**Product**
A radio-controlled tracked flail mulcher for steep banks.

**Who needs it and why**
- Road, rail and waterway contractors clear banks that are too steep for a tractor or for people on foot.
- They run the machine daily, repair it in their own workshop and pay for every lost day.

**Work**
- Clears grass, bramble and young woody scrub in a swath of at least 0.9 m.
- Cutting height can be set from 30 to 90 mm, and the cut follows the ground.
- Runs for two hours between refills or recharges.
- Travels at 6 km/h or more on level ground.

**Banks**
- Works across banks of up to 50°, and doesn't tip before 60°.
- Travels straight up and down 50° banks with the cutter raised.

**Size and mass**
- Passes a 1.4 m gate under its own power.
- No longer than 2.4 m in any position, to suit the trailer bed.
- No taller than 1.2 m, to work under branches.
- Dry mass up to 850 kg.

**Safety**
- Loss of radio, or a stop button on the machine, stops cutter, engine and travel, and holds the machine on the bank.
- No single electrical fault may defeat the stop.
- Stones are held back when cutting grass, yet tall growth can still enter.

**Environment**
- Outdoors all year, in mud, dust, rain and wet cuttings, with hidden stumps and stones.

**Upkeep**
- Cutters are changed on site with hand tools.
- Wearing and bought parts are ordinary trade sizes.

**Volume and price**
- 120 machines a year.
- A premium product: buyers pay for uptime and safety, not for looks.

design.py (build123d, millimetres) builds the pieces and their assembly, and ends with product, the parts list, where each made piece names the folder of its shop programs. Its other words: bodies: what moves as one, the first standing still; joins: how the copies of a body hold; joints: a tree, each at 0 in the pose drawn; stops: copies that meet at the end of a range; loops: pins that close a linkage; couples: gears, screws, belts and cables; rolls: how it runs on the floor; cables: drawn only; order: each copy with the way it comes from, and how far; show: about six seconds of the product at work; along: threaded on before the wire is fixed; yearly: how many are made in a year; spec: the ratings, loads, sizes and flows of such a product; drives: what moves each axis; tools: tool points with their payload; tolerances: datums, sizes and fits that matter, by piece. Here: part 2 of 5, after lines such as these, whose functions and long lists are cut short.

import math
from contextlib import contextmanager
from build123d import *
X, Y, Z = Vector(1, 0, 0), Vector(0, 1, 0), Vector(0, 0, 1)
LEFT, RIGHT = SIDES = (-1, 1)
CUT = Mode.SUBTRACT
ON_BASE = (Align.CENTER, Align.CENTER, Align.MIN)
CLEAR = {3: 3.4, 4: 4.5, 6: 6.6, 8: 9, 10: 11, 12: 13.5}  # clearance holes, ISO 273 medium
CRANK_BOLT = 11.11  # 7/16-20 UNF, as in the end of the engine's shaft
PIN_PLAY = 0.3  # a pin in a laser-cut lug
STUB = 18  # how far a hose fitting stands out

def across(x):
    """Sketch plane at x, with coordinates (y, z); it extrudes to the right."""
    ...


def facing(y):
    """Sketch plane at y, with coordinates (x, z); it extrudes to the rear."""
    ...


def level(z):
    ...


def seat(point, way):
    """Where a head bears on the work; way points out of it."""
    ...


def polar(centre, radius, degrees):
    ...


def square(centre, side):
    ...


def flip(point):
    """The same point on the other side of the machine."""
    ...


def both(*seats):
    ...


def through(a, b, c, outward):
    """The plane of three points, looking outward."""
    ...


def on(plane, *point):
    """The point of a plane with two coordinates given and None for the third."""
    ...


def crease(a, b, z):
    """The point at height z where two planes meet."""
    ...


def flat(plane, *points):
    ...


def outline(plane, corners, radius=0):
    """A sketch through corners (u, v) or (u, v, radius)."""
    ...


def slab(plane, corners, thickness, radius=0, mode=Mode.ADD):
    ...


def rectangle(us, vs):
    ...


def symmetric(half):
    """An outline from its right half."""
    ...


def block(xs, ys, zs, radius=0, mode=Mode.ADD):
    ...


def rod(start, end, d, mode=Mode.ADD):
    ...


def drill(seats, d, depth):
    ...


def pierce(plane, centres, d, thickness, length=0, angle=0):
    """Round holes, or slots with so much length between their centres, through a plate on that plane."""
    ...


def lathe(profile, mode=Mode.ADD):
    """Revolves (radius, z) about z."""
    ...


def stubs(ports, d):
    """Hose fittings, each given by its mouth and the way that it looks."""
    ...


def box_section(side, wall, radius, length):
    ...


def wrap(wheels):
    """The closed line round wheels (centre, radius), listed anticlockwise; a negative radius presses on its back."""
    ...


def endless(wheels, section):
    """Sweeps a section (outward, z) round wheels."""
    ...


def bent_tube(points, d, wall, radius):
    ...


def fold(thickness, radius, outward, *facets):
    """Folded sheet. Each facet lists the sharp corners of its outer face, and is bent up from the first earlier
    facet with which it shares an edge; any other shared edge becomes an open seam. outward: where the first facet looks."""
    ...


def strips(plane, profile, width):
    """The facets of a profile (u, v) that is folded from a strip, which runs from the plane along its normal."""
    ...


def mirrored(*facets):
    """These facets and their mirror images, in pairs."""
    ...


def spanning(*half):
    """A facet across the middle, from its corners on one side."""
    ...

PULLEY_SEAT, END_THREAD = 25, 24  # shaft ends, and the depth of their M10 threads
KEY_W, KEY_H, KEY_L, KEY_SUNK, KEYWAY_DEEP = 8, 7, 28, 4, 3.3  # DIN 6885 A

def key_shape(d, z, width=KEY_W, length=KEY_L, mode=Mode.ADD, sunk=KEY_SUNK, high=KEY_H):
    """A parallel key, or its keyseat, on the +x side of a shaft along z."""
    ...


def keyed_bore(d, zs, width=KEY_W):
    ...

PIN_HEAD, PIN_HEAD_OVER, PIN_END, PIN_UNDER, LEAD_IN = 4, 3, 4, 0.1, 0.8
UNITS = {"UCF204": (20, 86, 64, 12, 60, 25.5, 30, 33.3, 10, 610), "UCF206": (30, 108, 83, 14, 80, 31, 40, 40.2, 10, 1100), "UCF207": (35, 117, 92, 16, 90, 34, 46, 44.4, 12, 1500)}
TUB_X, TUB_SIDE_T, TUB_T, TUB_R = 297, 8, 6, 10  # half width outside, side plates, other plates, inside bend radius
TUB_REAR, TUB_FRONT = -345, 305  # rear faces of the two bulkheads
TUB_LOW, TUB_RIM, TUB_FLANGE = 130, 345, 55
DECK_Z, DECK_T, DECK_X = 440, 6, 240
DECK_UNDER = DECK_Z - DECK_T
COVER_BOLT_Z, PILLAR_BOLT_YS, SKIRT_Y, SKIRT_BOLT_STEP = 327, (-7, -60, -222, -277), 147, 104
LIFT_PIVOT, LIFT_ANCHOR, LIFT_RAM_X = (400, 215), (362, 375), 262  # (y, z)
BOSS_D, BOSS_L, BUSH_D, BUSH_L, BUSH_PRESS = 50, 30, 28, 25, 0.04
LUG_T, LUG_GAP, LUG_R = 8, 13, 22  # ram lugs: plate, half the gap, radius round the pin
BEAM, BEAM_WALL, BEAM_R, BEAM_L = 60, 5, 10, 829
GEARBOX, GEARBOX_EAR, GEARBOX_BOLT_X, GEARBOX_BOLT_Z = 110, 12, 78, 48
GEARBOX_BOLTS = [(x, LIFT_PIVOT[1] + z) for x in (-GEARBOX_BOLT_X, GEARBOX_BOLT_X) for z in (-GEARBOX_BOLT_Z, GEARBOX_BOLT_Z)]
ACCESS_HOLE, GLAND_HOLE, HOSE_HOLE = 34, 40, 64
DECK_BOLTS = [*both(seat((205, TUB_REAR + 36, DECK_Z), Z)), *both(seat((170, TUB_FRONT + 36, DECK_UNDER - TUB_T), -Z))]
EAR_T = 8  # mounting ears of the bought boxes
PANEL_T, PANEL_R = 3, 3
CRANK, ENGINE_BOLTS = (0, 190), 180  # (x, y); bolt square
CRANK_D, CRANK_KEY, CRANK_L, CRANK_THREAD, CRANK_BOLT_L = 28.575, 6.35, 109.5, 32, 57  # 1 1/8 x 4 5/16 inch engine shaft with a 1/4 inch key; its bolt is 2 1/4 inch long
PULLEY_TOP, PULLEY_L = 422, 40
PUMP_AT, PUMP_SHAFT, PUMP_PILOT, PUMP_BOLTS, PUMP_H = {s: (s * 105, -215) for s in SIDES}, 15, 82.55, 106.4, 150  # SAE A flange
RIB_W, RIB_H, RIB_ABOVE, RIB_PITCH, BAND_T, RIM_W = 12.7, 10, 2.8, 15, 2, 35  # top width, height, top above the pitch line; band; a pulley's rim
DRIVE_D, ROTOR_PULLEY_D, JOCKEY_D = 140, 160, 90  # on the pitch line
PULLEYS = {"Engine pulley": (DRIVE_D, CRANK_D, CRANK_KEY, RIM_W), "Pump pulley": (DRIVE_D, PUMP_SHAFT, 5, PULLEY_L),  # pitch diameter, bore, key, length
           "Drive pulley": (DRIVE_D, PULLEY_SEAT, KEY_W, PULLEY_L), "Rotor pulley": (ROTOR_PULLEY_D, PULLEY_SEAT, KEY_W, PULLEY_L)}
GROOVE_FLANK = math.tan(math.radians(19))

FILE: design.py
CLUTCH_TOP, CLUTCH_L, CLUTCH_TAB, CLUTCH_TAB_TURN, CLUTCH_TAB_T, CLUTCH_SLOT = PULLEY_TOP - RIM_W, 79, 95, 45, 5, 13
CLUTCH_LOW, FIELD_LOW, FIELD_TOP = CLUTCH_TOP - CLUTCH_L, CLUTCH_TOP - 25, CLUTCH_TOP - 4
CLUTCH_STAY_D, CLUTCH_PIN, CLUTCH_PIN_L, CLUTCH_FLOAT = 20, 10, 16, 3  # the pin lies loose in the tab's slot, and its shoulder stands clear
PUMP_BELT_Z, CUTTER_BELT_Z = PULLEY_TOP - RIM_W / 2, CLUTCH_LOW + RIM_W / 2
GEARBOX_SHOULDER, INPUT_SHOULDER = 94, CLUTCH_LOW + RIM_W - PULLEY_L - LIFT_PIVOT[1]  # from the middle of the box to the output pulley, and to the input pulley
# A sprung arm presses a grooved jockey from inside against the slack strand of each belt, which it holds at about 350 N.
# Seen from the arm's side, the springs are set to push anticlockwise for the pump and side belts, and clockwise for the cutter and arm belts.
TENSIONER_D, TENSIONER_H, TENSIONER_ARM, TENSIONER_T, TENSIONER_SWING, TENSIONER_SEAT, TENSIONER_SPINDLE, TENSIONER_PEG, JOCKEY_STAND = 64, 37, 85, 8, 12, 29, 36, 25, 2
JOCKEY_OVER = TENSIONER_H + TENSIONER_T + JOCKEY_STAND + RIM_W / 2  # from the tensioner's seat to its belt, if the jockey stands on the outside of the arm
JOCKEY_BESIDE = TENSIONER_H - JOCKEY_STAND - RIM_W / 2  # and if it stands beside the base
PUMP_JOCKEY, PUMP_JOCKEY_ARM, CUTTER_JOCKEY, CUTTER_JOCKEY_ARM = (171, 30), 255, (-101, 295), 260  # (x, y), and the way from there to the arm's pivot
TENSIONER_BOSS_D, TENSIONER_BOSS_THREAD = 40, 18
TENSIONER_BOSSES = {"Pump": DECK_UNDER - PUMP_BELT_Z - JOCKEY_BESIDE, "Cutter": DECK_UNDER - CUTTER_BELT_Z - JOCKEY_OVER}  # how far they hang under the deck
CONTROL_AT, CONTROL_SIZE, CONTROL_BOLT_Y, TILT_AT, TILT_BOLT_X = (95, -45), (180, 150, 55), 85, (-140, -60), 30
DECK_HOLES = [(-165, 0), (198, -262)]  # clutch lead, pressure hose; both outside the pump belt
CYLINDER_ANGLES, CYLINDER_ZS, SHROUD_ZS, FAN_TOP = (135, 225), (70, 200), (200, 300), 384  # heights above the deck
CLEANER_Y, CLEANER_Z, CLEANER_D, CLEANER_XS = -52, 840, 150, (-130, 150)
DOME_AT, DOME_D, DOME_ZS, INLET_D = (140, -200), 160, (900, 952, 980), 50
PORT_X, PORT_Z, PORT_YS, PORT_BOLT_Y, PORT_FLANGE_T = -250, 478, [CRANK[1] + s * 115 for s in SIDES], 32, 6
SILENCER_AT, SILENCER_YS, SILENCER_D, SILENCER_T = (-380, 635), (-95, 345), 152.4, 2  # (x, z)
HEADER_D, HEADER_WALL, HEADER_R, HEADER_TOP = 25, 1.5, 40, 566
TAILPIPE_D, TAILPIPE_L, TAILPIPE_MITRE, TAILPIPE_TURN, SILENCER_RIM = 38, 46, 30, 225, 6
SHIELD_R, SHIELD_T, SHIELD_START, SHIELD_STEP, SHIELD_FACETS, SHIELD_YS = 95, 1.5, 32, 35, 6, (-98, 348)
SHIELD_SLOT, SHIELD_SLOT_L, SHIELD_SLOT_APART, SHIELD_POST_D, SHIELD_RIM = 10, 160, 23, 14, 13
INNER_SHIELD_FACETS, INNER_SHIELD_END, INNER_SHIELD_BOLT_YS = 3, 150, (-20, 110)  # between the silencer and the petrol and oil hoses
SHIELD_FLAT = SHIELD_R * math.cos(math.radians(SHIELD_STEP / 2))
SHIELD_MID = sum(SHIELD_YS) / 2

ENGINE_SEATS = [seat((x, y, DECK_UNDER), -Z) for x, y in square(CRANK, ENGINE_BOLTS)]
PUMP_SEATS = {side: [seat((PUMP_AT[side][0] + s * PUMP_BOLTS / 2, PUMP_AT[side][1], DECK_UNDER), -Z) for s in SIDES] for side in SIDES}
CONTROL_BOLTS = [seat((CONTROL_AT[0], CONTROL_AT[1] + s * CONTROL_BOLT_Y, DECK_Z + EAR_T), Z) for s in SIDES]
TILT_BOLTS = [seat((TILT_AT[0] + s * TILT_BOLT_X, TILT_AT[1], DECK_Z + EAR_T), Z) for s in SIDES]
PORT_BOLTS = [seat((PORT_X - PORT_FLANGE_T, y + s * PORT_BOLT_Y, PORT_Z), -X) for y in PORT_YS for s in SIDES]

SILENCER_STAY_X, SILENCER_STAY_W, SILENCER_STAY_T, SILENCER_STAY_DROP = -150, 56, 3, 46  # from the shell to a boss between the cylinders
SILENCER_STAY_BOLTS = [seat((SILENCER_STAY_X - SILENCER_STAY_T, CRANK[1] + s * 14, SILENCER_AT[1] - 30), -X) for s in SIDES]
ENGINE_TAPS = [seat(s.origin + X * behind - Vector(*CRANK, DECK_Z), -X) for seats, behind in ((PORT_BOLTS, PORT_FLANGE_T), (SILENCER_STAY_BOLTS, SILENCER_STAY_T)) for s in seats]


def shield_facet(k):
    """The outer face of one flat of the heat shield, with x along the silencer."""
    angle = SHIELD_START + SHIELD_STEP * (k + 0.5)
    (x, z), (u, w) = polar(SILENCER_AT, SHIELD_FLAT, angle), polar((0, 0), 1, angle)
    return Plane((x, SHIELD_MID, z), Y, (u, 0, w))


SHIELD_BOLTS = [Plane(shield_facet(k).location * Pos(s * 195, 0, 0)) for k, s in ((2, -1), (2, 0), (2, 1), (5, -1), (5, 1))]
INNER_SHIELD_BOLTS = [Plane(shield_facet(-2).location * Pos(y - SHIELD_MID, 0, 0)) for y in INNER_SHIELD_BOLT_YS]
SHIELD_POST_L = SHIELD_FLAT - SHIELD_T - SILENCER_D / 2


def make_engine_deck():
    rear, front, skirt = TUB_REAR, TUB_FRONT + TUB_FLANGE, DECK_Z - 45
    under = level(DECK_UNDER)
    with BuildPart() as deck:
        fold(DECK_T, TUB_R, Z, spanning((DECK_X + 8, rear, DECK_Z), (DECK_X + 8, front, DECK_Z)),
             *mirrored([(DECK_X + 8, y, z) for y, z in rectangle((rear + 65, TUB_FRONT - 10), (skirt, DECK_Z))]))
        pierce(under, [CRANK], 70, DECK_T)
        pierce(under, list(PUMP_AT.values()), PUMP_PILOT + 0.4, DECK_T)
        drill([*ENGINE_SEATS, *PUMP_SEATS[LEFT], *PUMP_SEATS[RIGHT]], CLEAR[10], DECK_T)
        pierce(under, DECK_HOLES, GLAND_HOLE, DECK_T)
        drill(DECK_BOLTS, CLEAR[10], TUB_T + DECK_T)
        drill([*CONTROL_BOLTS, *TILT_BOLTS], 6, EAR_T + DECK_T)
    return deck.part


def make_engine():
    """Crankcase and cylinders, about the crankshaft on the deck."""
    low, high = CYLINDER_ZS
    with BuildPart() as engine:
        lathe([(0, 0), (150, 0), (150, 25), (138, 32), (138, high), (0, high)])
        for angle in CYLINDER_ANGLES:
            with BuildPart(mode=Mode.PRIVATE) as cylinder:
                block((100, 255), (-48, 48), (low + 8, high), 10)
                for fin in range(9):
                    block((140 + 11 * fin, 144 + 11 * fin), (-64, 64), (low, high))
                slab(across(255), rectangle((-50, 50), (low + 12, high - 8)), 32, 18)  # rocker cover
            add(cylinder.part.rotate(Axis.Z, angle))
        for y in PORT_YS:
            block((PORT_X, -160), (y - CRANK[1] - 45, y - CRANK[1] + 45), (15, low + 20), 8)
        block((SILENCER_STAY_X, -120), (-SILENCER_STAY_W / 2, SILENCER_STAY_W / 2), (high - 52, high - 18))
        rod((125, 105, 70), (125, 105, high), 72)  # starter
        rod((110, -70, 90), (190, -120, 90), 76)  # oil filter
        drill([seat((0, 0, 0), -Z)], 40.1, high - 20)
        drill([seat((x, y, 0), -Z) for x, y in square((0, 0), ENGINE_BOLTS)], 10, 24)
        drill(ENGINE_TAPS, 8, 18)
        drill([seat((PORT_X, y - CRANK[1], PORT_Z - DECK_Z), -X) for y in PORT_YS], HEADER_D - 3, 40)
    return engine.part


def make_engine_shroud():
    """Fan housing with its grille, injection unit and oil filler."""
    low, high = SHROUD_ZS
    plan = [(-215, -150), (-120, -205), (60, -165), (165, -70), (165, 70), (60, 165), (-120, 205), (-215, 150)]
    with BuildPart() as shroud:
        loft([outline(level(z), [(x * f, y * f) for x, y in plan], 40) for z, f in ((low, 1), (high - 45, 1), (high, 0.8))], ruled=True)
        slab(facing(140), [(-242, low + 10), (-130, low + 10), (-130, high - 8, 10), (-242, high - 20, 14)], 200)  # injection unit
        rod((-225, -60, high - 30), (-225, -105, high - 30), 30)
        rod((-175, -160, low + 30), (-200, -185, high - 30), 36)  # oil filler
        rod((-195, -180, high - 38), (-203, -188, high - 20), 58)
        lathe([(0, high), (98, high), (98, high + 14), (72, FAN_TOP - 4), (66, FAN_TOP), (0, FAN_TOP)])
        with BuildPart(mode=Mode.PRIVATE) as vane:
            slab(facing(3.5), [(88, high + 18), (100, high + 18), (76, FAN_TOP - 8), (64, FAN_TOP - 8)], 7)
            slab(facing(2.5), rectangle((26, 57), (FAN_TOP - 8, FAN_TOP)), 5)
        with PolarLocations(0, 28):
            add(vane.part, mode=CUT)
        for r, z in ((92, high + 30), (86, high + 45), (80, high + 60)):  # rings of the grille
            lathe(rectangle((r - 14, r), (z - 2, z + 2)))
    return shroud.part


def make_air_cleaner():
    """Canister with its cradle on the fan housing, its outlet stub and the inlet pipe."""
    left, right = CLEANER_XS
    y, z, top = CLEANER_Y - CRANK[1], CLEANER_Z - DECK_Z, SHROUD_ZS[1]
    stub = Vector(DOME_AT[0] - CRANK[0], DOME_AT[1] - CRANK[1], z + 10)
    with BuildPart() as cleaner:
        rod((left, y, z), (right, y, z), CLEANER_D - 12)
        rod((left, y, z), (left + 45, y, z), CLEANER_D)
        fillet(cleaner.edges().filter_by(GeomType.CIRCLE).group_by(Axis.X)[0], 8)
        for band in (-30, 70):
            rod((band, y, z), (band + 22, y, z), CLEANER_D - 4)
            slab(across(band), [(y + 30, z - 60), (-125, top), (-104, top), (-104, top + 15), (y + 60, z)], 22)
            block((band + 4, band + 18), (y - 22, y + 22), (z + 60, z + CLEANER_D / 2 + 10))
        for angle in (0, 60, 120):
            slab(Plane((left, y, z), (0, *polar((0, 0), 1, angle)), -X), rectangle((-32, 32), (-2, 2)), 2)  # ribs of the lid
        for angle in (100, 220, 340):  # wire clips of the lid
            clip = Plane((left + 45, *polar((y, z), CLEANER_D / 2 - 1, angle)), X, (0, *polar((0, 0), 1, angle)))
            slab(clip.offset(-8), rectangle((26, 34), (-8, 8)), 14)
            slab(clip, rectangle((-16, 32), (-7, 7)), 5, 4)
            slab(clip.offset(1.5), rectangle((-13, 26), (-4, 4)), 4, 2, CUT)
        bent_tube([(110, y, z + 10), stub, stub + Z * (DOME_ZS[0] - CLEANER_Z + 20)], INLET_D, 3, 35)
        rod((right, y, z), (right + 30, y, z), 56)
        block((8, 78), (y - 72, y - 22), (z + 20, z + 78), 6)  # control unit of the injection
    return cleaner.part


def make_fuel_filter():
    with BuildPart() as bowl:
        x, y, z = -250, -85 - CRANK[1], SHROUD_ZS[1] - 8
        rod((x, y, z - 42), (x, y, z), 44)
        fillet(bowl.edges().group_by(Axis.Z)[-1], 8)
        rod((x, y, z - 110), (x, y, z - 40), 22)
        stay = Vector(*polar((0, 0), 287, CYLINDER_ANGLES[1]), z - 115)
        slab(Plane(stay, Z, (*polar((0, 0), 1, CYLINDER_ANGLES[1]), 0)), rectangle((-12, 12), (-30, 20)), 88)
    return bowl.part


def make_pre_cleaner():
    low, rim, top = (z - DOME_ZS[0] for z in DOME_ZS)
    r = DOME_D / 2
    with BuildPart() as dome:
        lathe([(INLET_D / 2, 0), (r - 8, 0), (r - 4, 6), (r - 4, rim - 14), (r, rim - 12), (r, rim), (28, top - 2), (0, top), (0, 30), (INLET_D / 2, 30)])
        rod(Z * (top - 4), Z * (top + 3), 16)
    return dome.part


def make_crankshaft():
    """About the same point as the engine."""
    shoulder, end = PULLEY_TOP - DECK_Z, -CRANK_L
    with BuildPart() as shaft:
        rod(Z * shoulder, Z * (CYLINDER_ZS[1] - 20.2), 40)
        rod(Z * end, Z * shoulder, CRANK_D - 0.03)
        key_shape(CRANK_D, (shoulder + end) / 2, CRANK_KEY - 0.04, shoulder - end - 6)
        drill([seat(Z * end, -Z)], CRANK_BOLT, CRANK_THREAD)
    return shaft.part


def pulley_rim(d, low):
    """A rim with its two grooves, from z = low."""
    top, deep = d / 2 + RIB_ABOVE, RIB_H + 3
    rod(Z * low, Z * (low + RIM_W), 2 * top)
    half = [(top + 1, RIB_W / 2), (top, RIB_W / 2), (top - deep, RIB_W / 2 - deep * GROOVE_FLANK)]
    for s in SIDES:
        z = low + (RIM_W + s * RIB_PITCH) / 2
        lathe([*((r, z + w) for r, w in half), *((r, z - w) for r, w in reversed(half))], CUT)


def make_pulley(name):
    """The rim's end is at z = 0."""
    d, bore, key, length = PULLEYS[name]
    with BuildPart() as pulley:
        Cylinder(bore / 2 + 14, length, align=ON_BASE)
        pulley_rim(d, 0)
        keyed_bore(bore, (0, length), key)
    return pulley.part


def make_belt(wheels):
    near, far, taper, band = (RIB_PITCH - RIB_W) / 2, (RIB_PITCH + RIB_W) / 2, RIB_H * GROOVE_FLANK, RIB_ABOVE + 0.4
    half = [(band + BAND_T, far), (RIB_ABOVE, far), (RIB_ABOVE - RIB_H, far - taper), (RIB_ABOVE - RIB_H, near + taper), (RIB_ABOVE, near), (band, near)]
    with BuildPart() as belt:
        endless(wheels, [*half, *((u, -v) for u, v in reversed(half))])
    return belt.part


def make_tensioner_base():
    """Holds the spring. One bolt clamps it, once it is turned so far that the arm stands in the middle of its swing."""
    hole, spindle, face, top = CLEAR[12] / 2, TENSIONER_SPINDLE / 2, TENSIONER_H - 0.1, TENSIONER_H + TENSIONER_T + 0.1
    with BuildPart() as base:
        lathe([(hole, 0), (TENSIONER_D / 2, 0, 2), (TENSIONER_D / 2, face), (spindle, face), (spindle, top), (spindle + 3, top), (spindle + 3, top + 1.5), (14.5, top + 1.5),
               (14.5, TENSIONER_SEAT), (hole, TENSIONER_SEAT)])
        rod((-TENSIONER_PEG, 0, face), (-TENSIONER_PEG, 0, top - 1), 6)
    return base.part


def make_tensioner_arm():
    with BuildPart() as arm:
        extrude(level(TENSIONER_H) * Face(wrap([((0, 0), TENSIONER_D / 2), ((TENSIONER_ARM, 0), 16)])), TENSIONER_T, dir=Z)
        pierce(level(TENSIONER_H), [(0, 0)], TENSIONER_SPINDLE + 0.1, TENSIONER_T)
        pierce(level(TENSIONER_H), [(TENSIONER_ARM, 0)], CLEAR[12], TENSIONER_T)
        with BuildSketch(level(TENSIONER_H)):  # the base's peg ends the swing
            SlotArc(CenterArc((0, 0), TENSIONER_PEG, 180 - TENSIONER_SWING, 2 * TENSIONER_SWING), 6.05)
        extrude(amount=TENSIONER_T, mode=CUT)
    return arm.part


def make_tensioner_boss(belt):
    length = TENSIONER_BOSSES[belt]
    return make_post(TENSIONER_BOSS_D, length, 12, min(length, TENSIONER_BOSS_THREAD))


def make_jockey_hub():
    """The inner ring and stand of a jockey, from the arm outward."""
    end = JOCKEY_STAND + RIM_W + 0.1
    with BuildPart() as hub:
        lathe([(0, 0), (15, 0), (15, JOCKEY_STAND - 0.1), (10, JOCKEY_STAND - 0.1), (10, end), (13, end), (13, end + 3), (0, end + 3)])
        drill([seat((0, 0, 0), -Z)], 12, 24)
    return hub.part


def make_jockey_wheel():
    with BuildPart() as wheel:
        pulley_rim(JOCKEY_D, 0)
        Hole(10.05)
    return wheel.part


def make_clutch_rotor():
    neck, disc = CLUTCH_LOW + RIM_W, CLUTCH_LOW + RIM_W + 3
    with BuildPart() as rotor:
        lathe([(0, neck), (45, neck), (45, disc), (78, disc), (78, FIELD_LOW - 0.2), (22, FIELD_LOW - 0.2), (22, FIELD_TOP + 0.1), (26, FIELD_TOP + 0.1), (26, CLUTCH_TOP), (0, CLUTCH_TOP)])
        pulley_rim(DRIVE_D, CLUTCH_LOW)
        keyed_bore(CRANK_D, (CLUTCH_LOW, CLUTCH_TOP), CRANK_KEY)
    return rotor.part


def make_clutch_field():
    with BuildPart() as field:
        lathe(rectangle((22.05, 70), (FIELD_LOW, FIELD_TOP)))
        block((60, CLUTCH_TAB + 18), (-18, 18), (FIELD_TOP - CLUTCH_TAB_T, FIELD_TOP), 5)
        pierce(level(FIELD_TOP - CLUTCH_TAB_T), [(CLUTCH_TAB, 0)], CLUTCH_SLOT, CLUTCH_TAB_T, 8)
    return field.part


def make_clutch_stay():
    """Keeps the field from turning, and leaves it free to float on its bearing."""
    r, pin_r, shoulder = CLUTCH_STAY_D / 2, CLUTCH_PIN / 2, DECK_UNDER - FIELD_TOP - CLUTCH_FLOAT
    end = shoulder + CLUTCH_PIN_L
    with BuildPart() as stay:
        lathe([(0, 0), (r - 0.5, 0), (r, 0.5), (r, shoulder - 0.5), (r - 0.5, shoulder), (pin_r, shoulder), (pin_r, end - 1), (pin_r - 1, end), (0, end)])
    return stay.part


PUMP_PORTS = {side: [seat((side * (55 + STUB), -30, z), X * side) for z in (138, 102)] for side in SIDES}  # G1/2; those of the inner side are capped
PUMP_INLET, PUMP_DRAIN = seat((0, -55 - STUB, 120), -Y), seat((0, -48 - STUB, 60), -Y)
SERVICE_INLET, SERVICE_OUTLET = (seat((s * (26 + STUB), -20, 48), X * s) for s in SIDES)
SERVICE_BOLT_X, SERVICE_H = 40, 75


def make_pump():
    """Axial piston pump with its charge pump and electric swash control, about its shaft on the deck."""
    with BuildPart() as pump:
        extrude(Face(wrap([((-PUMP_BOLTS / 2, 0), 14), ((0, 0), 50), ((PUMP_BOLTS / 2, 0), 14), ((0, 0), 50.1)])), 20, dir=Z)
        rod(Z * -DECK_T, Z * 0, PUMP_PILOT)
        block((-45, 45), (-48, 48), (20, 90), 16)
        block((-55, 55), (-55, 55), (90, PUMP_H), 8)
        stubs([*PUMP_PORTS[LEFT], *PUMP_PORTS[RIGHT], PUMP_INLET], 25)
        stubs([PUMP_DRAIN], 18)
        block((-35, 35), (48, 72), (30, 85), 6)  # swash actuator
        drill([seat(Z * -DECK_T, -Z)], 22.1, 100)
        drill([seat(X * s * PUMP_BOLTS / 2, -Z) for s in SIDES], 10, 20)
        drill([seat((s * SERVICE_BOLT_X, 0, PUMP_H), Z) for s in SIDES], 8, 18)
    return pump.part


def make_pump_shaft():
    shoulder = PULLEY_TOP - DECK_Z
    with BuildPart() as shaft:
        rod(Z * shoulder, Z * (99.8 - DECK_T), 22)
        rod(Z * (shoulder - PULLEY_L + 1), Z * shoulder, PUMP_SHAFT - 0.03)
        key_shape(PUMP_SHAFT, shoulder - PULLEY_L / 2, 4.96, KEY_L, sunk=2, high=5)
        drill([seat(Z * (shoulder - PULLEY_L + 1), -Z)], 8, 18)
    return shaft.part


def make_service_pump():
    with BuildPart() as pump:
        block((-SERVICE_BOLT_X - 12, SERVICE_BOLT_X + 12), (-30, 30), (0, EAR_T), 12)
        block((-26, 26), (-36, 36), (0, SERVICE_H), 14)
        stubs([SERVICE_INLET, SERVICE_OUTLET], 18)
        pierce(Plane.XY, [(s * SERVICE_BOLT_X, 0) for s in SIDES], CLEAR[8], EAR_T)
    return pump.part


def make_gearbox():
    """Bevel box about the crossing of its shafts: input up, output to the left."""
    half, back = GEARBOX / 2, TUB_FRONT + TUB_T - LIFT_PIVOT[0]
    holes = [(x, z - LIFT_PIVOT[1]) for x, z in GEARBOX_BOLTS]
    with BuildPart() as box:
        block((-half, half), (back, half), (-half, half), 10)
        slab(facing(back + GEARBOX_EAR), symmetric([(GEARBOX_BOLT_X + 16, s * (GEARBOX_BOLT_Z + 14)) for s in SIDES]), GEARBOX_EAR, 12)
        pierce(facing(back + GEARBOX_EAR), holes, CLEAR[10], GEARBOX_EAR)
        for way, shoulder in ((Z, INPUT_SHOULDER), (-X, GEARBOX_SHOULDER)):
            rod(way * half, way * (shoulder - 3), 70)
            drill([seat(way * (shoulder - 3), way)], 32.1, shoulder - 3 - 17)
        Box(66, 66, 66, mode=CUT)
    return box.part


def make_gearbox_shaft(shoulder, gear):
    end = shoulder + PULLEY_L - 1
    with BuildPart() as shaft:
        lathe([(0, gear * 20), (16, gear * 20), (16, shoulder), (12.485, shoulder), (12.485, end), (0, end)])
        lathe([(r, gear * z) for r, z in ((0, 20), (19.6, 20), (31.6, 32), (31.6, 32.8), (0, 32.8))])
        key_shape(PULLEY_SEAT, shoulder + PULLEY_L / 2, KEY_W - 0.04)
        drill([seat(Z * end, Z)], 10, 22)
    return shaft.part


SILENCER_L = SILENCER_YS[1] - SILENCER_YS[0] - SILENCER_T
SILENCER_INLETS = [Vector(0, y - SILENCER_YS[0], -SILENCER_D / 2) for y in PORT_YS]


def make_silencer_shell():
    """Along y from its rear end."""
    with BuildPart() as shell:
        rod(Y * 0, Y * SILENCER_L, SILENCER_D)
        rod(Y * 0, Y * SILENCER_L, SILENCER_D - 2 * SILENCER_T, CUT)
        drill([seat(at, -Z) for at in SILENCER_INLETS], HEADER_D, 8)
    return shell.part


def make_silencer_end(outlet):
    """The front one lies on the shell's end; the outlet end is sunk behind its rim."""
    with BuildPart() as end:
        Cylinder(SILENCER_D / 2 - (SILENCER_T + 0.1) * outlet, SILENCER_T, align=ON_BASE)
        if outlet:
            Hole(TAILPIPE_D / 2 - 3)
    return end.part


def make_silencer_baffle():
    with BuildPart() as baffle:
        Cylinder(SILENCER_D / 2 - SILENCER_T - 0.1, SILENCER_T, align=ON_BASE)
        with PolarLocations(45, 4):
            Hole(12.5)
    return baffle.part


def make_tailpipe():
    with BuildPart() as pipe:
        rod(Z * -TAILPIPE_D, Z * TAILPIPE_L, TAILPIPE_D)
        rod(Z * -TAILPIPE_D, Z * TAILPIPE_L, TAILPIPE_D - 2 * SILENCER_T, CUT)
        split(bisect_by=Plane.XY.rotated((0, -TAILPIPE_MITRE, 0)), keep=Keep.TOP)
    return pipe.part


HEADER = [(PORT_X - 2, 0, PORT_Z), (SILENCER_AT[0], 0, PORT_Z), (SILENCER_AT[0], 0, HEADER_TOP)]


def make_header():
    with BuildPart() as header:
        bent_tube(HEADER, HEADER_D, HEADER_WALL, HEADER_R)
    return header.part


def make_port_flange():
    with BuildPart() as flange:
        extrude(Face(wrap([((-PORT_BOLT_Y, 0), 12), ((0, 0), 22), ((PORT_BOLT_Y, 0), 12), ((0, 0), 22)])), PORT_FLANGE_T, dir=Z)
        pierce(Plane.XY, [(0, 0)], HEADER_D + 0.3, PORT_FLANGE_T)
        pierce(Plane.XY, [(s * PORT_BOLT_Y, 0) for s in SIDES], CLEAR[8], PORT_FLANGE_T)
    return flange.part


def make_silencer_stay():
    x, top = SILENCER_AT[0] + SILENCER_D / 2, SILENCER_AT[1] + SILENCER_STAY_T / 2
    with BuildPart() as stay:
        fold(SILENCER_STAY_T, 4, Z, *strips(facing(CRANK[1] + SILENCER_STAY_W / 2), [(x, top), (SILENCER_STAY_X, top), (SILENCER_STAY_X, top - SILENCER_STAY_DROP)], SILENCER_STAY_W))
        drill(SILENCER_STAY_BOLTS, 10, SILENCER_STAY_T)
    return stay.part


def make_post(d, length, thread, depth):
    with BuildPart() as post:
        lathe([(0, 0), (d / 2 - 0.5, 0), (d / 2, 0.5), (d / 2, length - 0.5), (d / 2 - 0.5, length), (0, length)])
        drill([seat(Z * length, Z)], thread, depth)
    return post.part


def make_heat_shield():
    corners = [polar(SILENCER_AT, SHIELD_R, SHIELD_START + SHIELD_STEP * k) for k in range(SHIELD_FACETS + 1)]
    with BuildPart() as shield:
        fold(SHIELD_T, 2, Z, *strips(facing(SHIELD_YS[1]), corners, SHIELD_YS[1] - SHIELD_YS[0]),
             *([shield_facet(k).from_local_coords((SHIELD_YS[0] - SHIELD_MID, *p)) for p in symmetric([(25, 0), (21, -SHIELD_RIM)])] for k in range(SHIELD_FACETS)))
        for k in range(1, SHIELD_FACETS - 1):
            length = SHIELD_SLOT_L - 30 * (k == 2)  # short of the screws
            pierce(shield_facet(k).offset(-SHIELD_T), [(a * 98, b * SHIELD_SLOT_APART / 2) for a in SIDES for b in SIDES], SHIELD_SLOT, SHIELD_T, length)
        drill(SHIELD_BOLTS, CLEAR[6], SHIELD_T)
    return shield.part


def make_inner_shield():
    corners = [Vector(polar(SILENCER_AT, SHIELD_R, SHIELD_START - SHIELD_STEP * k)) for k in range(INNER_SHIELD_FACETS + 1)]
    corners[0] += (corners[1] - corners[0]).normalized() * 2  # clear of the outer shield
    with BuildPart() as shield:
        fold(SHIELD_T, 2, X, *strips(facing(INNER_SHIELD_END), [tuple(p)[:2] for p in corners], INNER_SHIELD_END - SHIELD_YS[0]))
        drill(INNER_SHIELD_BOLTS, CLEAR[6], SHIELD_T)
    return shield.part


# ---------------------------------------------------------------- lift frame and flail head
# Outlines are (y, z) with the head down.

LIFT_RANGE, HOOD_RANGE = (-9, 18.6), (-60.5, 0)  # the ends of the rams' strokes, but the hood shuts on the head's sides; the rotor floats from 90 below to 180 above its place
ARM_X, ARM_T, ARM_BOLTS, LIFT_EYE = 300, 12, [(700, 210 + 47 * k) for k in (-1, 0, 1)], (650, 330)
CROSS_TUBE, VENT_D = (615, 102), 8.5  # it lies under the arm belt, clear of it over the jockey's whole swing, and guards it
ARM_LOW = CROSS_TUBE[1] - BEAM / 2 - 8
LIFT_ARM = [(355, 165, 45), (520, 165, 60), (578, ARM_LOW, 10), (652, ARM_LOW, 10), (675, 125, 20), (730, 135, 20), (730, 278, 20), (600, 278, 100), (355, 265, 45)]
ROTOR, SWING_R, JACK, GROUND_ROLLER = (960, 170), 150, (760, 345), (715, 52)
HEAD_X, HEAD_T, HOUSING_T, HOUSING_R = 520, 12, 5, 175  # inner faces of the sides; the housing's flats from the rotor
HEAD_OUT = HEAD_X + HEAD_T
HOUSING_BACK, HOUSING_TOP, HOUSING_HALF = ROTOR[0] - HOUSING_R, ROTOR[1] + HOUSING_R, HOUSING_R * math.tan(math.pi / 8)
HOUSING = [(HOUSING_BACK, 110), (HOUSING_BACK, ROTOR[1] + HOUSING_HALF), (ROTOR[0] - HOUSING_HALF, HOUSING_TOP), (ROTOR[0] + HOUSING_HALF, HOUSING_TOP),
           polar((ROTOR[0] + HOUSING_HALF, HOUSING_TOP), 50, -45)]
HEAD_NOSE = [(1040, HOUSING_TOP + 6, 10), (1062, 308), (1205, 224, 30), (1240, 120, 30), (1190, 10, 30), (636, 10, 10), (636, 104, 10)]
HEAD_BACK = {RIGHT: [(770, 135, 20), (770, 245, 20), (880, HOUSING_TOP + 6, 20)], LEFT: [(700, 135, 30), (610, 285, 15), (610, 420, 15), (735, 477, 15), (880, HOUSING_TOP + 6, 20)]}
JACK_WALL_X, JACK_WALL_R, JACK_TUBE_D, JACK_TUBE_WALL = -193, 66, 42.4, 2.6  # inboard face of the bracket
JACK_TUBE_L = HEAD_X + JACK_WALL_X - HEAD_T
ARM_BELT_X = -GEARBOX_SHOULDER - PULLEY_L + RIM_W / 2
SIDE_BELT_X = -HEAD_OUT - JOCKEY_OVER
JACK_SHOULDERS = SIDE_BELT_X + RIM_W / 2, ARM_BELT_X + RIM_W / 2 - PULLEY_L
SIDE_JOCKEY, SIDE_JOCKEY_ARM, ARM_JOCKEY, ARM_JOCKEY_ARM = (790, 194), 139, (670, 211), 203  # and the way from there to the arm's pivot
SIDE_PIVOT, ARM_PIVOT = polar(SIDE_JOCKEY, TENSIONER_ARM, SIDE_JOCKEY_ARM), polar(ARM_JOCKEY, TENSIONER_ARM, ARM_JOCKEY_ARM)
COVER_X, COVER_T = -637, 2
BELT_COVER = [(612, 286), (612, 418), (735, 474), (1052, 218), (1052, 125), (1000, 78), (850, 78), (735, 130)]
COVER_POSTS, COVER_POST_D, COVER_POST_THREAD, COVER_SLOTS = [(640, 400), (862, 92)], 16, 20, [(700, 405, 80), (712, 370, 105), (712, 335, 105)]
SIGN, SIGN_AT = (120, 80, 1), {LEFT: (880, 225), RIGHT: (960, 290)}  # on the belt cover, and on the head's right side
EAR_SHIM, HEAD_EAR_T = 1.5, 10  # shims of 1 to 2.5 are picked to fill the gap between arm and ear
EAR_X = ARM_X + ARM_T + EAR_SHIM
# The roller's bearings sit on plates with two rows of holes. The upper row cuts at 18, 60 and 88 in the head's top, middle and lowest holes;
# the lower row cuts at 30 in the middle ones.
ROLLER_PLATE_T, ROLLER_BOLT_Y, ROLLER_BOLT_Z, ROLLER_DROPS, ROLLER_ROW = 15, 60, 85, (0, 24, 41), 17
ROLLER_BOLTS = [(GROUND_ROLLER[0] + s * ROLLER_BOLT_Y, ROLLER_BOLT_Z) for s in SIDES]
ROTOR_SLOT, ROLLER_SLOT = 46, 30  # rotor and roller go in from below
ROLLER_NECK = 25  # the roller's stubs are this thick as far as their bearings
HINGE, HINGE_XS, HINGE_DROP, HINGE_LUG_R = (1074, 331), (250, 490), 14, 13
HOOD_X, HOOD_T, HOOD_OPEN, HOOD_SPAN, HOOD_LIP = 540, 5, 30, (6, 206), 40
HOOD = Plane((0, *polar(HINGE, HINGE_DROP, HOOD_OPEN - 90)), X, (0, *polar((0, 0), 1, HOOD_OPEN + 90)))  # its top face, y toward the lip
HOOD_ANCHOR, HOOD_EYE, HOOD_LUG_GAP, HOOD_LUG_R = (870, 440), (1120, 415), 10.5, 16
SKID_T, SKID_Y, SKID_HALF, SKID_W, SKID_BOLT_STEP, SKID_BOLT_Z = 5, 985, 150, 50, 110, 45
FLAP_T, FLAP_X, FLAP_ZS, FLAP_BOLT_Z, FLAP_BOLT_STEP, CLAMP_T = 6, 510, (35, 145), 130, 235, 3
CURTAIN_BOLT_DOWN, CURTAIN_DROP = 28, 145  # down the hood's lip from its top; swept back under the shut hood, the curtain ends short of the flails
ROTOR_D, ROTOR_WALL, ROTOR_X, STUB_PLUG, STUB_RIM = 101.6, 8, 498, 25, 14
TUBE_CLEAN_UP, PLUG_PLAY, TRUING_STOCK = 1.2, 0.05, 0.4  # the tubes' ends are bored true to the outside, and centre the stubs; a side, ground off the journals
WEIGHT_R, WEIGHT_ARC, WEIGHT_T = 64, 90, 12  # two balance weights at each end of the rotor, 110 g each
FLAILS, FLAIL_STEP, FLAIL_PIN_R = 16, 62, 78
FLAIL_ANGLES = [720 / FLAILS * (k // 2) + 180 * (k % 2) for k in range(FLAILS)]  # two spirals, which leave neither a force nor a couple
FLAIL_T, FLAIL_W, FLAIL_SHANK, FLAIL_SPLAY, FLAIL_BEVEL, FLAIL_BUSH_D, FLAIL_GAP = 4, 36, 38, 45, 30, 18, 12.4
ROLLER_WALL, FLAIL_BUSH_BORE, FLAIL_BUSH_L = 5, 12.2, 12

BELT_GUARD_X, BELT_GUARD_W, BELT_GUARD_T = -76, 114, 2
HOUSING_SLOPE = Plane((0, *HOUSING[1]), X, (0, -1, 1))
BELT_GUARD_BOLTS = [Plane(HOUSING_SLOPE.location * Pos(BELT_GUARD_X + 17, v, BELT_GUARD_T)) for v in (40, 100)]
FLAP_BOLTS = [seat((k * FLAP_BOLT_STEP, HOUSING_BACK - FLAP_T - CLAMP_T, FLAP_BOLT_Z), -Y) for k in range(-2, 3)]
FLAP_SEAT = Plane((0, HOUSING_BACK, FLAP_BOLT_Z), X, -Y)
LIP = Plane(HOOD.from_local_coords((0, HOOD_SPAN[1], -CURTAIN_BOLT_DOWN)), -X, HOOD.y_dir)  # the front of the hood's lip; its y points up
ONTO_LIP = LIP.location * FLAP_SEAT.location.inverse()  # the curtain has the same clamp and bolts as the flap
CURTAIN_BOLTS = [Plane(ONTO_LIP * s.location) for s in FLAP_BOLTS]


def make_lift_arm():
    with BuildPart() as arm:
        slab(across(0), LIFT_ARM, ARM_T)
        pierce(across(0), [LIFT_PIVOT], BOSS_D + 0.3, ARM_T)
        pierce(across(0), ARM_BOLTS, 12, ARM_T)
    return arm.part


def make_cross_tube():
    with BuildPart() as tube:
        box_section(BEAM, BEAM_WALL, BEAM_R, 2 * ARM_X)
        drill([seat((0, BEAM / 2, ARM_X), Y)], VENT_D, BEAM_WALL)
    return tube.part


def make_lift_lug():
    (y, z), top, front = LIFT_EYE, CROSS_TUBE[1] + BEAM / 2, CROSS_TUBE[0] + BEAM / 2
    with BuildPart() as lug:
        slab(across(0), [(front - 48, top), (front, top), (front, top - 48), (front + 20, top - 48, 8), (y + LUG_R + 4, z - 60, 40), (y + LUG_R, z + LUG_R, 20), (y - LUG_R, z + LUG_R, 20)], LUG_T)
        pierce(across(0), [LIFT_EYE], 20 + PIN_PLAY, LUG_T)
    return lug.part


def make_jockey_bracket():
    (y, z), r = ARM_PIVOT, TENSIONER_D / 2
    rear, top = CROSS_TUBE[0] - BEAM / 2, CROSS_TUBE[1] + BEAM / 2
    with BuildPart() as bracket:
        slab(across(0), [(y - r, top - 40, 8), (rear, top - 40), (rear, top), (rear + 50, top), (y + r, z + r, 20), (y - r, z + r, 20)], ARM_T)
        pierce(across(0), [ARM_PIVOT], 12, ARM_T)
    return bracket.part


def unit_holes(size, centre, hole):
    pierce(across(0), [centre], hole, HEAD_T)
    pierce(across(0), square(centre, UNITS[size][2]), UNITS[size][8], HEAD_T)


def make_head_side(side):
    with BuildPart() as plate:
        slab(across(0), HEAD_NOSE + HEAD_BACK[side], HEAD_T)
        unit_holes("UCF207", ROTOR, ROTOR_SLOT)
        pierce(across(0), [GROUND_ROLLER], ROLLER_SLOT, HEAD_T)
        for (y, z), slot in ((ROTOR, ROTOR_SLOT), (GROUND_ROLLER, ROLLER_SLOT)):
            slab(across(0), rectangle((y - slot / 2, y + slot / 2), (0, z)), HEAD_T, mode=CUT)
        pierce(across(0), [(y, z - drop) for y, z in ROLLER_BOLTS for drop in ROLLER_DROPS], 12, HEAD_T)
        pierce(across(0), [(SKID_Y + s * SKID_BOLT_STEP, SKID_BOLT_Z) for s in SIDES], 10, HEAD_T)
        if side == LEFT:
            unit_holes("UCF206", JACK, JACK_TUBE_D - 2 * JACK_TUBE_WALL)
            pierce(across(0), [SIDE_PIVOT], 12, HEAD_T)
    return plate.part


def make_roller_plate():
    """About the roller's axis."""
    up, wide, half = ROLLER_BOLT_Z - GROUND_ROLLER[1], ROLLER_BOLT_Y + 16, UNITS["UCF204"][1] / 2
    with BuildPart() as plate:
        slab(across(0), symmetric([(half + 2, -half, 10), (wide, up - 16, 20), (wide, up + 16, 14)]), ROLLER_PLATE_T)
        pierce(across(0), [(0, 0)], ROLLER_SLOT, ROLLER_PLATE_T)
        pierce(across(0), square((0, 0), UNITS["UCF204"][2]), 10, ROLLER_PLATE_T)
        pierce(across(0), [(s * ROLLER_BOLT_Y, up - row) for s in SIDES for row in (0, ROLLER_ROW)], CLEAR[12], ROLLER_PLATE_T)
    return plate.part


def make_slot_filler():
    """Stands on the skid, and shuts the rotor's slot from the ground up to behind the bearing."""
    half = ROTOR_SLOT / 2 - 0.5
    with BuildPart() as filler:
        slab(across(0), rectangle((ROTOR[0] - half, ROTOR[0] + half), (12, ROTOR[1] - 22)), LUG_T, 3)
    return filler.part


def make_ear_shim():
    y, zs = ARM_BOLTS[0][0], [z for _, z in ARM_BOLTS]
    with BuildPart() as shim:
        slab(across(0), rectangle((y - 22, y + 22), (zs[0] - 16, zs[-1] + 16)), EAR_SHIM, 6)
        pierce(across(0), ARM_BOLTS, CLEAR[12], EAR_SHIM)
    return shim.part


def make_housing():
    with BuildPart() as housing:
        fold(HOUSING_T, 10, -Y, *strips(across(-HEAD_X), HOUSING, 2 * HEAD_X))
        drill(FLAP_BOLTS, CLEAR[8], FLAP_T + CLAMP_T + HOUSING_T)
        drill(BELT_GUARD_BOLTS, CLEAR[6], BELT_GUARD_T + HOUSING_T)
    return housing.part


def make_head_ear():
    with BuildPart() as ear:
        slab(across(0), [(HOUSING_BACK, 150), HOUSING[1], polar(HOUSING[1], 70, 45), (675, 275, 20), (675, 145, 20)], HEAD_EAR_T)
        pierce(across(0), ARM_BOLTS, CLEAR[12], HEAD_EAR_T)
    return ear.part


def make_jack_wall():
    (y, z), r = JACK, JACK_WALL_R - 8
    with BuildPart() as wall:
        slab(across(0), [(HOUSING_BACK, 190), HOUSING[1], polar(HOUSING[1], 125, 45), (y + r, z + r, 16), (y - r, z + r, 16), (y - r, z - r, 16)], HEAD_T)
        unit_holes("UCF206", JACK, JACK_TUBE_D - 2 * JACK_TUBE_WALL)
    return wall.part


def make_tube(d, wall, length):
    with BuildPart() as tube:
        Cylinder(d / 2, length, align=ON_BASE)
        Hole(d / 2 - wall)
    return tube.part


def register(wall):
    """The bore in the ends of a rotor or roller tube."""
    return ROTOR_D - 2 * (wall - TUBE_CLEAN_UP)


def make_bored_tube(wall):
    with BuildPart() as tube:
        add(make_tube(ROTOR_D, wall, 2 * ROTOR_X))
        drill([seat(Z * 0, -Z), seat(Z * 2 * ROTOR_X, Z)], register(wall), STUB_PLUG + 2)
    return tube.part


def make_balance_weight():
    """About the rotor's axis, on the +x side."""
    with BuildPart() as weight:
        Cylinder(WEIGHT_R, WEIGHT_T, align=ON_BASE)
        Hole(ROTOR_D / 2)
        slab(Plane.XY, [(0, 0), *(polar((0, 0), 2 * WEIGHT_R, s * WEIGHT_ARC / 2) for s in SIDES)], WEIGHT_T, mode=Mode.INTERSECT)
    return weight.part


def pulley_end(shoulder, way):
    """Keyseat and end thread of a 25 mm pulley seat."""
    key_shape(PULLEY_SEAT, shoulder + way * PULLEY_L / 2, mode=CUT)
    drill([seat(Z * (shoulder + way * (PULLEY_L - 1)), Z * way)], 10, END_THREAD)


JACK_L, SEAT_R, JOURNAL_UNDER = JACK_SHOULDERS[1] - JACK_SHOULDERS[0], PULLEY_SEAT / 2 - 0.01, 0.02


def make_jackshaft():
    r, end = (UNITS["UCF206"][0] - JOURNAL_UNDER) / 2, JACK_L / 2 + PULLEY_L - 1
    half = [(r, JACK_L / 2 - 0.5), (r - 0.5, JACK_L / 2), (SEAT_R, JACK_L / 2), (SEAT_R, end - LEAD_IN), (SEAT_R - LEAD_IN, end), (0, end)]
    with BuildPart() as shaft:
        lathe([*half, *((x, -z) for x, z in reversed(half))])
        for way in SIDES:
            pulley_end(way * JACK_L / 2, way)
    return shaft.part


def make_stub(size, wall, driven=False):
    """Plugs the end of a rotor or roller tube, whose end is at z = 0."""
    r, plug, rim = (UNITS[size][0] - JOURNAL_UNDER) / 2, (register(wall) - PLUG_PLAY) / 2, ROTOR_D / 2
    shoulder = (-JACK_SHOULDERS[0] if driven else HEAD_OUT + ROLLER_PLATE_T * (size == "UCF204") + UNITS[size][7]) - ROTOR_X
    end = shoulder + PULLEY_L - 1
    tip = [(SEAT_R, shoulder), (SEAT_R, end - LEAD_IN), (SEAT_R - LEAD_IN, end), (0, end)] if driven else [(0, shoulder)]
    neck, bearing = ROLLER_NECK / 2 if size == "UCF204" else r, shoulder - UNITS[size][7]
    step_down = [(neck, bearing - 2 * (neck - r)), (r, bearing)] * (neck > r)
    with BuildPart() as stub:
        lathe([(0, -STUB_PLUG), (plug - 1, -STUB_PLUG), (plug, 1 - STUB_PLUG), (plug, 0), (rim, 0), (rim, STUB_RIM - 1), (rim - 1, STUB_RIM), (neck + 3, STUB_RIM), (neck, STUB_RIM + 3), *step_down,
               (r, shoulder - LEAD_IN), (r - LEAD_IN, shoulder), *tip])
        if driven:
            pulley_end(shoulder, 1)
    return stub.part


def make_flail_lug():
    """About the rotor's axis, pointing along x."""
    with BuildPart() as lug:
        slab(Plane.XY, [(38, -26), (FLAIL_PIN_R + 16, -14, 12), (FLAIL_PIN_R + 16, 14, 12), (38, 26)], LUG_T)
        Cylinder(ROTOR_D / 2, LUG_T, align=ON_BASE, mode=CUT)
        pierce(Plane.XY, [(FLAIL_PIN_R, 0)], 12 + PIN_PLAY, LUG_T)
    return lug.part


FLAIL_WING = (math.sqrt(SWING_R ** 2 - (FLAIL_W / 2) ** 2) - FLAIL_PIN_R - FLAIL_SHANK) / math.cos(math.radians(FLAIL_SPLAY))
FLAIL_BACK = Plane.XY.rotated((0, FLAIL_SPLAY, 0))  # the outer face of the shank
FLAIL_EDGE_FROM, FLAIL_LAND = 12, 0.6


def make_flail():
    """One half of a Y flail. Its wing lies on z = 0 from the bend along x, and both its edges are ground."""
    half = FLAIL_W / 2
    with BuildPart() as flail:
        fold(FLAIL_T, 10, -Z, [(x, y, 0) for x, y in rectangle((0, FLAIL_WING), (-half, half))],
             [FLAIL_BACK.from_local_coords(p) for p in rectangle((-FLAIL_SHANK - 17, 0), (-half, half))])
        pierce(FLAIL_BACK, [(-FLAIL_SHANK, 0)], FLAIL_BUSH_D + 0.4, FLAIL_T)
        run = (FLAIL_T - FLAIL_LAND) / math.tan(math.radians(FLAIL_BEVEL))
        for s in SIDES:
            slab(across(FLAIL_EDGE_FROM), [(s * half, FLAIL_LAND), (s * half, FLAIL_T), (s * (half - run), FLAIL_T)], FLAIL_WING, mode=CUT)
    return flail.part


def make_skid():
    """Along y about its middle, bolted to the plate at x = 0."""
    sole, toe = 3, polar((SKID_HALF, 3), 45, 35)
    with BuildPart() as skid:
        fold(SKID_T, 10, -Z, [(x, y, sole) for x, y in rectangle((0, SKID_W + 14), (-SKID_HALF, SKID_HALF))],
             [(0, y, z) for y, z in rectangle((-SKID_HALF + 10, SKID_HALF - 10), (sole, SKID_BOLT_Z + 18))],
             *([(x, s * y, z) for x, y, z in ((16, SKID_HALF, sole), (SKID_W + 14, SKID_HALF, sole), (SKID_W + 14, *toe), (16, *toe))] for s in SIDES))
        pierce(across(0), [(s * SKID_BOLT_STEP, SKID_BOLT_Z) for s in SIDES], CLEAR[10], SKID_T)
    return skid.part


def make_flap():
    with BuildPart() as flap:
        slab(facing(HOUSING_BACK), rectangle((-FLAP_X, FLAP_X), FLAP_ZS), FLAP_T, 5)
        drill(FLAP_BOLTS, CLEAR[8], FLAP_T + CLAMP_T)
    return flap.part


def make_curtain():
    with BuildPart() as curtain:
        slab(Plane.XY, rectangle((-FLAP_X, FLAP_X), (CURTAIN_BOLT_DOWN - CURTAIN_DROP, 15)), FLAP_T, 5)
        pierce(Plane.XY, flat(LIP, *(s.origin for s in CURTAIN_BOLTS)), CLEAR[8], FLAP_T)
    return curtain.part


def make_flap_clamp():
    with BuildPart() as clamp:
        slab(facing(HOUSING_BACK - FLAP_T), rectangle((-FLAP_X, FLAP_X), (FLAP_BOLT_Z - 15, FLAP_BOLT_Z + 15)), CLAMP_T, 5)
        drill(FLAP_BOLTS, CLEAR[8], CLAMP_T)
    return clamp.part


def make_belt_cover():
    inner = -HEAD_OUT - 1
    with BuildPart() as cover:
        fold(COVER_T, 2, -X, [(COVER_X, *p) for p in BELT_COVER],
             *([(COVER_X, *a), (COVER_X, *b), (inner, *b), (inner, *a)] for a, b in zip(BELT_COVER, BELT_COVER[1:] + BELT_COVER[:1])))
        pierce(across(COVER_X), COVER_POSTS, CLEAR[8], COVER_T)
        for y, z, length in COVER_SLOTS:
            pierce(across(COVER_X), [(y, z)], 8, COVER_T, length)
    return cover.part


def make_warning_sign():
    wide, high, thickness = SIGN
    with BuildPart() as sign:
        block((-wide / 2, wide / 2), (-high / 2, high / 2), (0, thickness), 6)
    return sign.part


def make_belt_guard():
    """Stands beside the belt from the gearbox, and roofs it."""
    x, over = BELT_GUARD_X, BELT_GUARD_X - BELT_GUARD_W
    foot = [tuple(HOUSING_SLOPE.from_local_coords((0, v, BELT_GUARD_T)))[1:] for v in (15, 125)]
    roof = [(500, 339), (775, 438), (840, 410), (884, 356)]
    with BuildPart() as guard:
        fold(BELT_GUARD_T, 2, X, [(x, *p) for p in (*roof, foot[1], foot[0], (720, 150), (500, 150))],
             *([(x, *a), (x, *b), (over, *b), (over, *a)] for a, b in zip(roof, roof[1:])),
             [(x, *foot[0]), (x, *foot[1]), (x + 30, *foot[1]), (x + 30, *foot[0])])
        drill(BELT_GUARD_BOLTS, CLEAR[6], BELT_GUARD_T)
    return guard.part


def make_hinge_lug():
    (y, z), r = HINGE, HINGE_LUG_R
    with BuildPart() as lug:
        slab(across(0), [(HOUSING[3][0] - 45, HOUSING_TOP), HOUSING[3], polar(HOUSING[3], 38, -45), (y + r, z - r, r - 1), (y + r, z + r, r - 1), (HOUSING[3][0], HOUSING_TOP + 14, 20), (HOUSING[3][0] - 45, HOUSING_TOP + 6)], LUG_T)
        pierce(across(0), [HINGE], 12 + PIN_PLAY, LUG_T)
    return lug.part


def on_hood(along, above=0):
    return tuple(HOOD.from_local_coords((0, along, above)))[1:]


def make_hood_lug():
    r = HINGE_LUG_R
    with BuildPart() as lug:
        slab(across(0), [on_hood(-r), on_hood(80), on_hood(80, 5), (*on_hood(8, HINGE_DROP + r), 20), (*on_hood(-r, HINGE_DROP + r), r - 2)], LUG_T)
        fillet(lug.edges().filter_by(Axis.X).sort_by(Axis.Z)[0], r - 1)
        pierce(across(0), [HINGE], 12 + PIN_PLAY, LUG_T)
    return lug.part


def make_hood_horn():
    (y, z), r = HOOD_EYE, HOOD_LUG_R
    with BuildPart() as horn:
        slab(across(0), [on_hood(45), on_hood(190), on_hood(190, 6), (y + 4, z + r + 3, r), (y - r - 2, z + r - 2, r - 3), (y - r + 2, z - 22, 20)], LUG_T)
        pierce(across(0), [HOOD_EYE], 16 + PIN_PLAY, LUG_T)
    return horn.part


def make_hood_anchor():
    (y, z), r = HOOD_ANCHOR, HOOD_LUG_R + 2
    with BuildPart() as anchor:
        slab(across(0), [polar(HOUSING[2], 55, 225), HOUSING[2], (HOUSING[2][0] + 60, HOUSING_TOP), (y + r, z - 45, 30), (y + r, z + r, r - 2), (y - r, z + r, r - 2)], LUG_T)
        pierce(across(0), [HOOD_ANCHOR], 16 + PIN_PLAY, LUG_T)
    return anchor.part


def make_hood():
    rear, front = HOOD_SPAN
    with BuildPart() as hood:
        fold(HOOD_T, 10, HOOD.z_dir, spanning((HOOD_X, *on_hood(rear)), (HOOD_X, *on_hood(front))),
             spanning((HOOD_X, *on_hood(front)), (HOOD_X, *on_hood(front, -HOOD_LIP))),
             *mirrored([(HOOD_X, *on_hood(*p)) for p in ((rear, 0), (front, 0), (front, -HOOD_LIP), (75, -80), (rear, -HOOD_LIP))]))
        drill(CURTAIN_BOLTS, CLEAR[8], CLAMP_T + FLAP_T + HOOD_T)
    return hood.part


# ---------------------------------------------------------------- bodywork and cage
# Corners are those of the left side.

ROOF_FRONT, ROOF_REAR, ROOF_LIP, ROOF_BROW = Vector(-249, -356, 955), Vector(-260, -469, 934), Vector(-234, -485, 877), 70
ROOF = through(ROOF_FRONT, ROOF_REAR, flip(ROOF_REAR), Z)
SHOULDER = through(ROOF_FRONT, ROOF_REAR, ROOF_REAR + Y, -X)
WAIST_Z, WAIST_FRONT_Y, PILLAR_FOOT_Z, PILLAR_FOOT_YS, PILLAR_HEM_Z = 768, -250, 352, (14, -305), 308
PILLAR_X = -TUB_X - PANEL_T
GUARD_TOP, GUARD_LOWER, GUARD_INNER, GUARD_ROOT = Vector(-224, -687, 752), Vector(-239, -702, 704), [(-280, -476), (-201, -646)], Vector(-315, -434, 834)
GUARD_ARM = through(GUARD_TOP, GUARD_LOWER, GUARD_ROOT, -X)
GUARD_TAB = GUARD_ARM.offset(-PANEL_T)
TAB_ZS, TAB_L = (WAIST_Z + 4, 836), 62
TAB_LOW, TAB_HIGH = (crease(SHOULDER, GUARD_TAB, z) for z in TAB_ZS)
TAB_WAY = (TAB_HIGH - TAB_LOW).cross(GUARD_ARM.z_dir).normalized()
WAIST_REAR = crease(SHOULDER, GUARD_TAB, WAIST_Z)
PILLAR_HEEL = Vector(PILLAR_X, PILLAR_FOOT_YS[1], PILLAR_FOOT_Z)
PILLAR_BACK = through(WAIST_REAR, PILLAR_HEEL, (-320, -456, 748), -Y)
LIGHT_BAR, LIGHT_BOLT_X = (165, 26, 12), 96
LIGHT_BAR_AT = Plane(on(PILLAR_BACK, None, -398, 628), WAIST_REAR - PILLAR_HEEL, PILLAR_BACK.z_dir)
GUARD_BOLTS = both(*(seat(TAB_LOW + (TAB_HIGH - TAB_LOW) * f + TAB_WAY * 26 + GUARD_ARM.z_dir * PANEL_T, GUARD_ARM.z_dir) for f in (0.28, 0.76)))
PILLAR_BOLTS = both(*(seat((PILLAR_X, y, COVER_BOLT_Z), -X) for y in PILLAR_BOLT_YS))
BROW = Plane((0, ROOF_FRONT.Y, ROOF_FRONT.Z), X, X.cross(ROOF.z_dir) * -1)  # the roof's front flange, looking forward; its y points down
CAGE_PAD_T, CAGE_PAD_BOLT_XS, CAGE_PAD_BOLT_V = 8, (150, 190), 38
CAGE_PAD_BOLTS = both(*(Plane(BROW.location * Pos(-x, CAGE_PAD_BOLT_V, CAGE_PAD_T)) for x in CAGE_PAD_BOLT_XS))
STOP_AT = Plane(on(ROOF, -170, -420, None), X, ROOF.z_dir)
STOP_HOLE, STOP_GUARD_T, STOP_GUARD, STOP_GUARD_H = 22.3, 2, (96, 76), 36
LAMP_EAR_T, LEAD_HOLE, LEAD_SLEEVE = 4, 11, (10, 10)  # a lamp's lead leaves through a moulded sleeve: across, long


def ear_seats(plane, reach):
    return [seat(plane.from_local_coords((s * reach, 0, LAMP_EAR_T)), plane.z_dir) for s in SIDES]


LIGHT_BAR_PLACES = [LIGHT_BAR_AT, Plane(flip(LIGHT_BAR_AT.origin), flip(LIGHT_BAR_AT.x_dir), flip(LIGHT_BAR_AT.z_dir))]
LIGHT_BAR_SCREWS = [s for place in LIGHT_BAR_PLACES for s in ear_seats(place, LIGHT_BOLT_X)]


def make_arch():
    """Rear deck and both pillars."""
    waist_front, toe = on(SHOULDER, None, WAIST_FRONT_Y, WAIST_Z), Vector(PILLAR_X, PILLAR_FOOT_YS[0], PILLAR_FOOT_Z)
    hem = Z * (PILLAR_HEM_Z - PILLAR_FOOT_Z)
    cheek = through(ROOF_REAR, TAB_HIGH, ROOF_LIP, -Y)
    cheek_low = TAB_HIGH + (ROOF_REAR - TAB_HIGH) * 0.08
    back_high = WAIST_REAR + (PILLAR_HEEL - WAIST_REAR) * 0.03
    with BuildPart() as arch:
        fold(PANEL_T, PANEL_R, Z, spanning(ROOF_FRONT, ROOF_REAR), spanning(ROOF_REAR, ROOF_LIP),
             spanning(ROOF_FRONT + X * 10, ROOF_FRONT + X * 10 + BROW.y_dir * ROOF_BROW),
             *mirrored([ROOF_FRONT, waist_front, WAIST_REAR, TAB_HIGH, ROOF_REAR],
                       [ROOF_REAR, cheek_low, on(cheek, -268, None, 846), ROOF_LIP],
                       [TAB_LOW, TAB_HIGH + (TAB_LOW - TAB_HIGH) * 0.06, TAB_HIGH + (TAB_LOW - TAB_HIGH) * 0.12 + TAB_WAY * TAB_L * 0.7, TAB_LOW + TAB_WAY * TAB_L * 0.7],
                       [waist_front, toe, PILLAR_HEEL, WAIST_REAR],
                       [back_high, PILLAR_HEEL + (WAIST_REAR - PILLAR_HEEL) * 0.06, on(PILLAR_BACK, -278, None, 449), on(PILLAR_BACK, -318, None, 738)],
                       [toe, toe + hem, PILLAR_HEEL + hem, PILLAR_HEEL]))
        drill(PILLAR_BOLTS, CLEAR[8], PANEL_T)
        drill(GUARD_BOLTS, CLEAR[8], 2 * PANEL_T)
        drill(CAGE_PAD_BOLTS, CLEAR[8], CAGE_PAD_T + PANEL_T)
        drill([STOP_AT], STOP_HOLE, PANEL_T)
        drill(LIGHT_BAR_SCREWS, CLEAR[4], LAMP_EAR_T + PANEL_T)
        drill(LIGHT_BAR_PLACES, LEAD_HOLE, PANEL_T)
    return arch.part


def make_rear_guard():
    low, high = (p + TAB_WAY * 5 + GUARD_ARM.z_dir * PANEL_T for p in (WAIST_REAR, TAB_HIGH))
    ledge = through(GUARD_TOP, high, flip(GUARD_TOP), Z)
    with BuildPart() as guard:
        fold(PANEL_T, PANEL_R, -Y, spanning(GUARD_TOP, GUARD_LOWER), spanning(GUARD_TOP, high + (GUARD_TOP - high) * 0.03, *(on(ledge, *p, None) for p in GUARD_INNER)),
             *mirrored([GUARD_TOP, GUARD_LOWER, low, high]))
        drill(GUARD_BOLTS, CLEAR[8], PANEL_T)
    return guard.part


BUMPER_EDGE, BUMPER_INNER, BUMPER_LOW, BUMPER_CHIN, BUMPER_NOSE = Vector(-268, -737, 510), Vector(-243, -706, 538), Vector(-229, -753, 437), Vector(-215, -724, 401), Vector(-300, -349, 373)
BUMPER_TOP = through(BUMPER_EDGE, BUMPER_INNER, flip(BUMPER_EDGE), Z)
BUMPER_BACK = through(BUMPER_EDGE, flip(BUMPER_EDGE), BUMPER_LOW, -Y)
BUMPER_SIDE = through(BUMPER_EDGE, BUMPER_LOW, BUMPER_NOSE, -X)
STAY_T = 8
BUMPER_SIDE_BOLTS = both(*(seat(on(BUMPER_SIDE, None, y, z), BUMPER_SIDE.z_dir) for y, z in ((-455, 382), (-555, 403))))
BUMPER_TOP_BOLTS = both(seat(on(BUMPER_TOP, -213, -719, None), BUMPER_TOP.z_dir))
AMBER_AT, BLUE_LAMPS = Plane(on(BUMPER_BACK, 0, None, 474), X, BUMPER_BACK.z_dir), both(seat(on(BUMPER_BACK, -148, None, 473), BUMPER_BACK.z_dir))
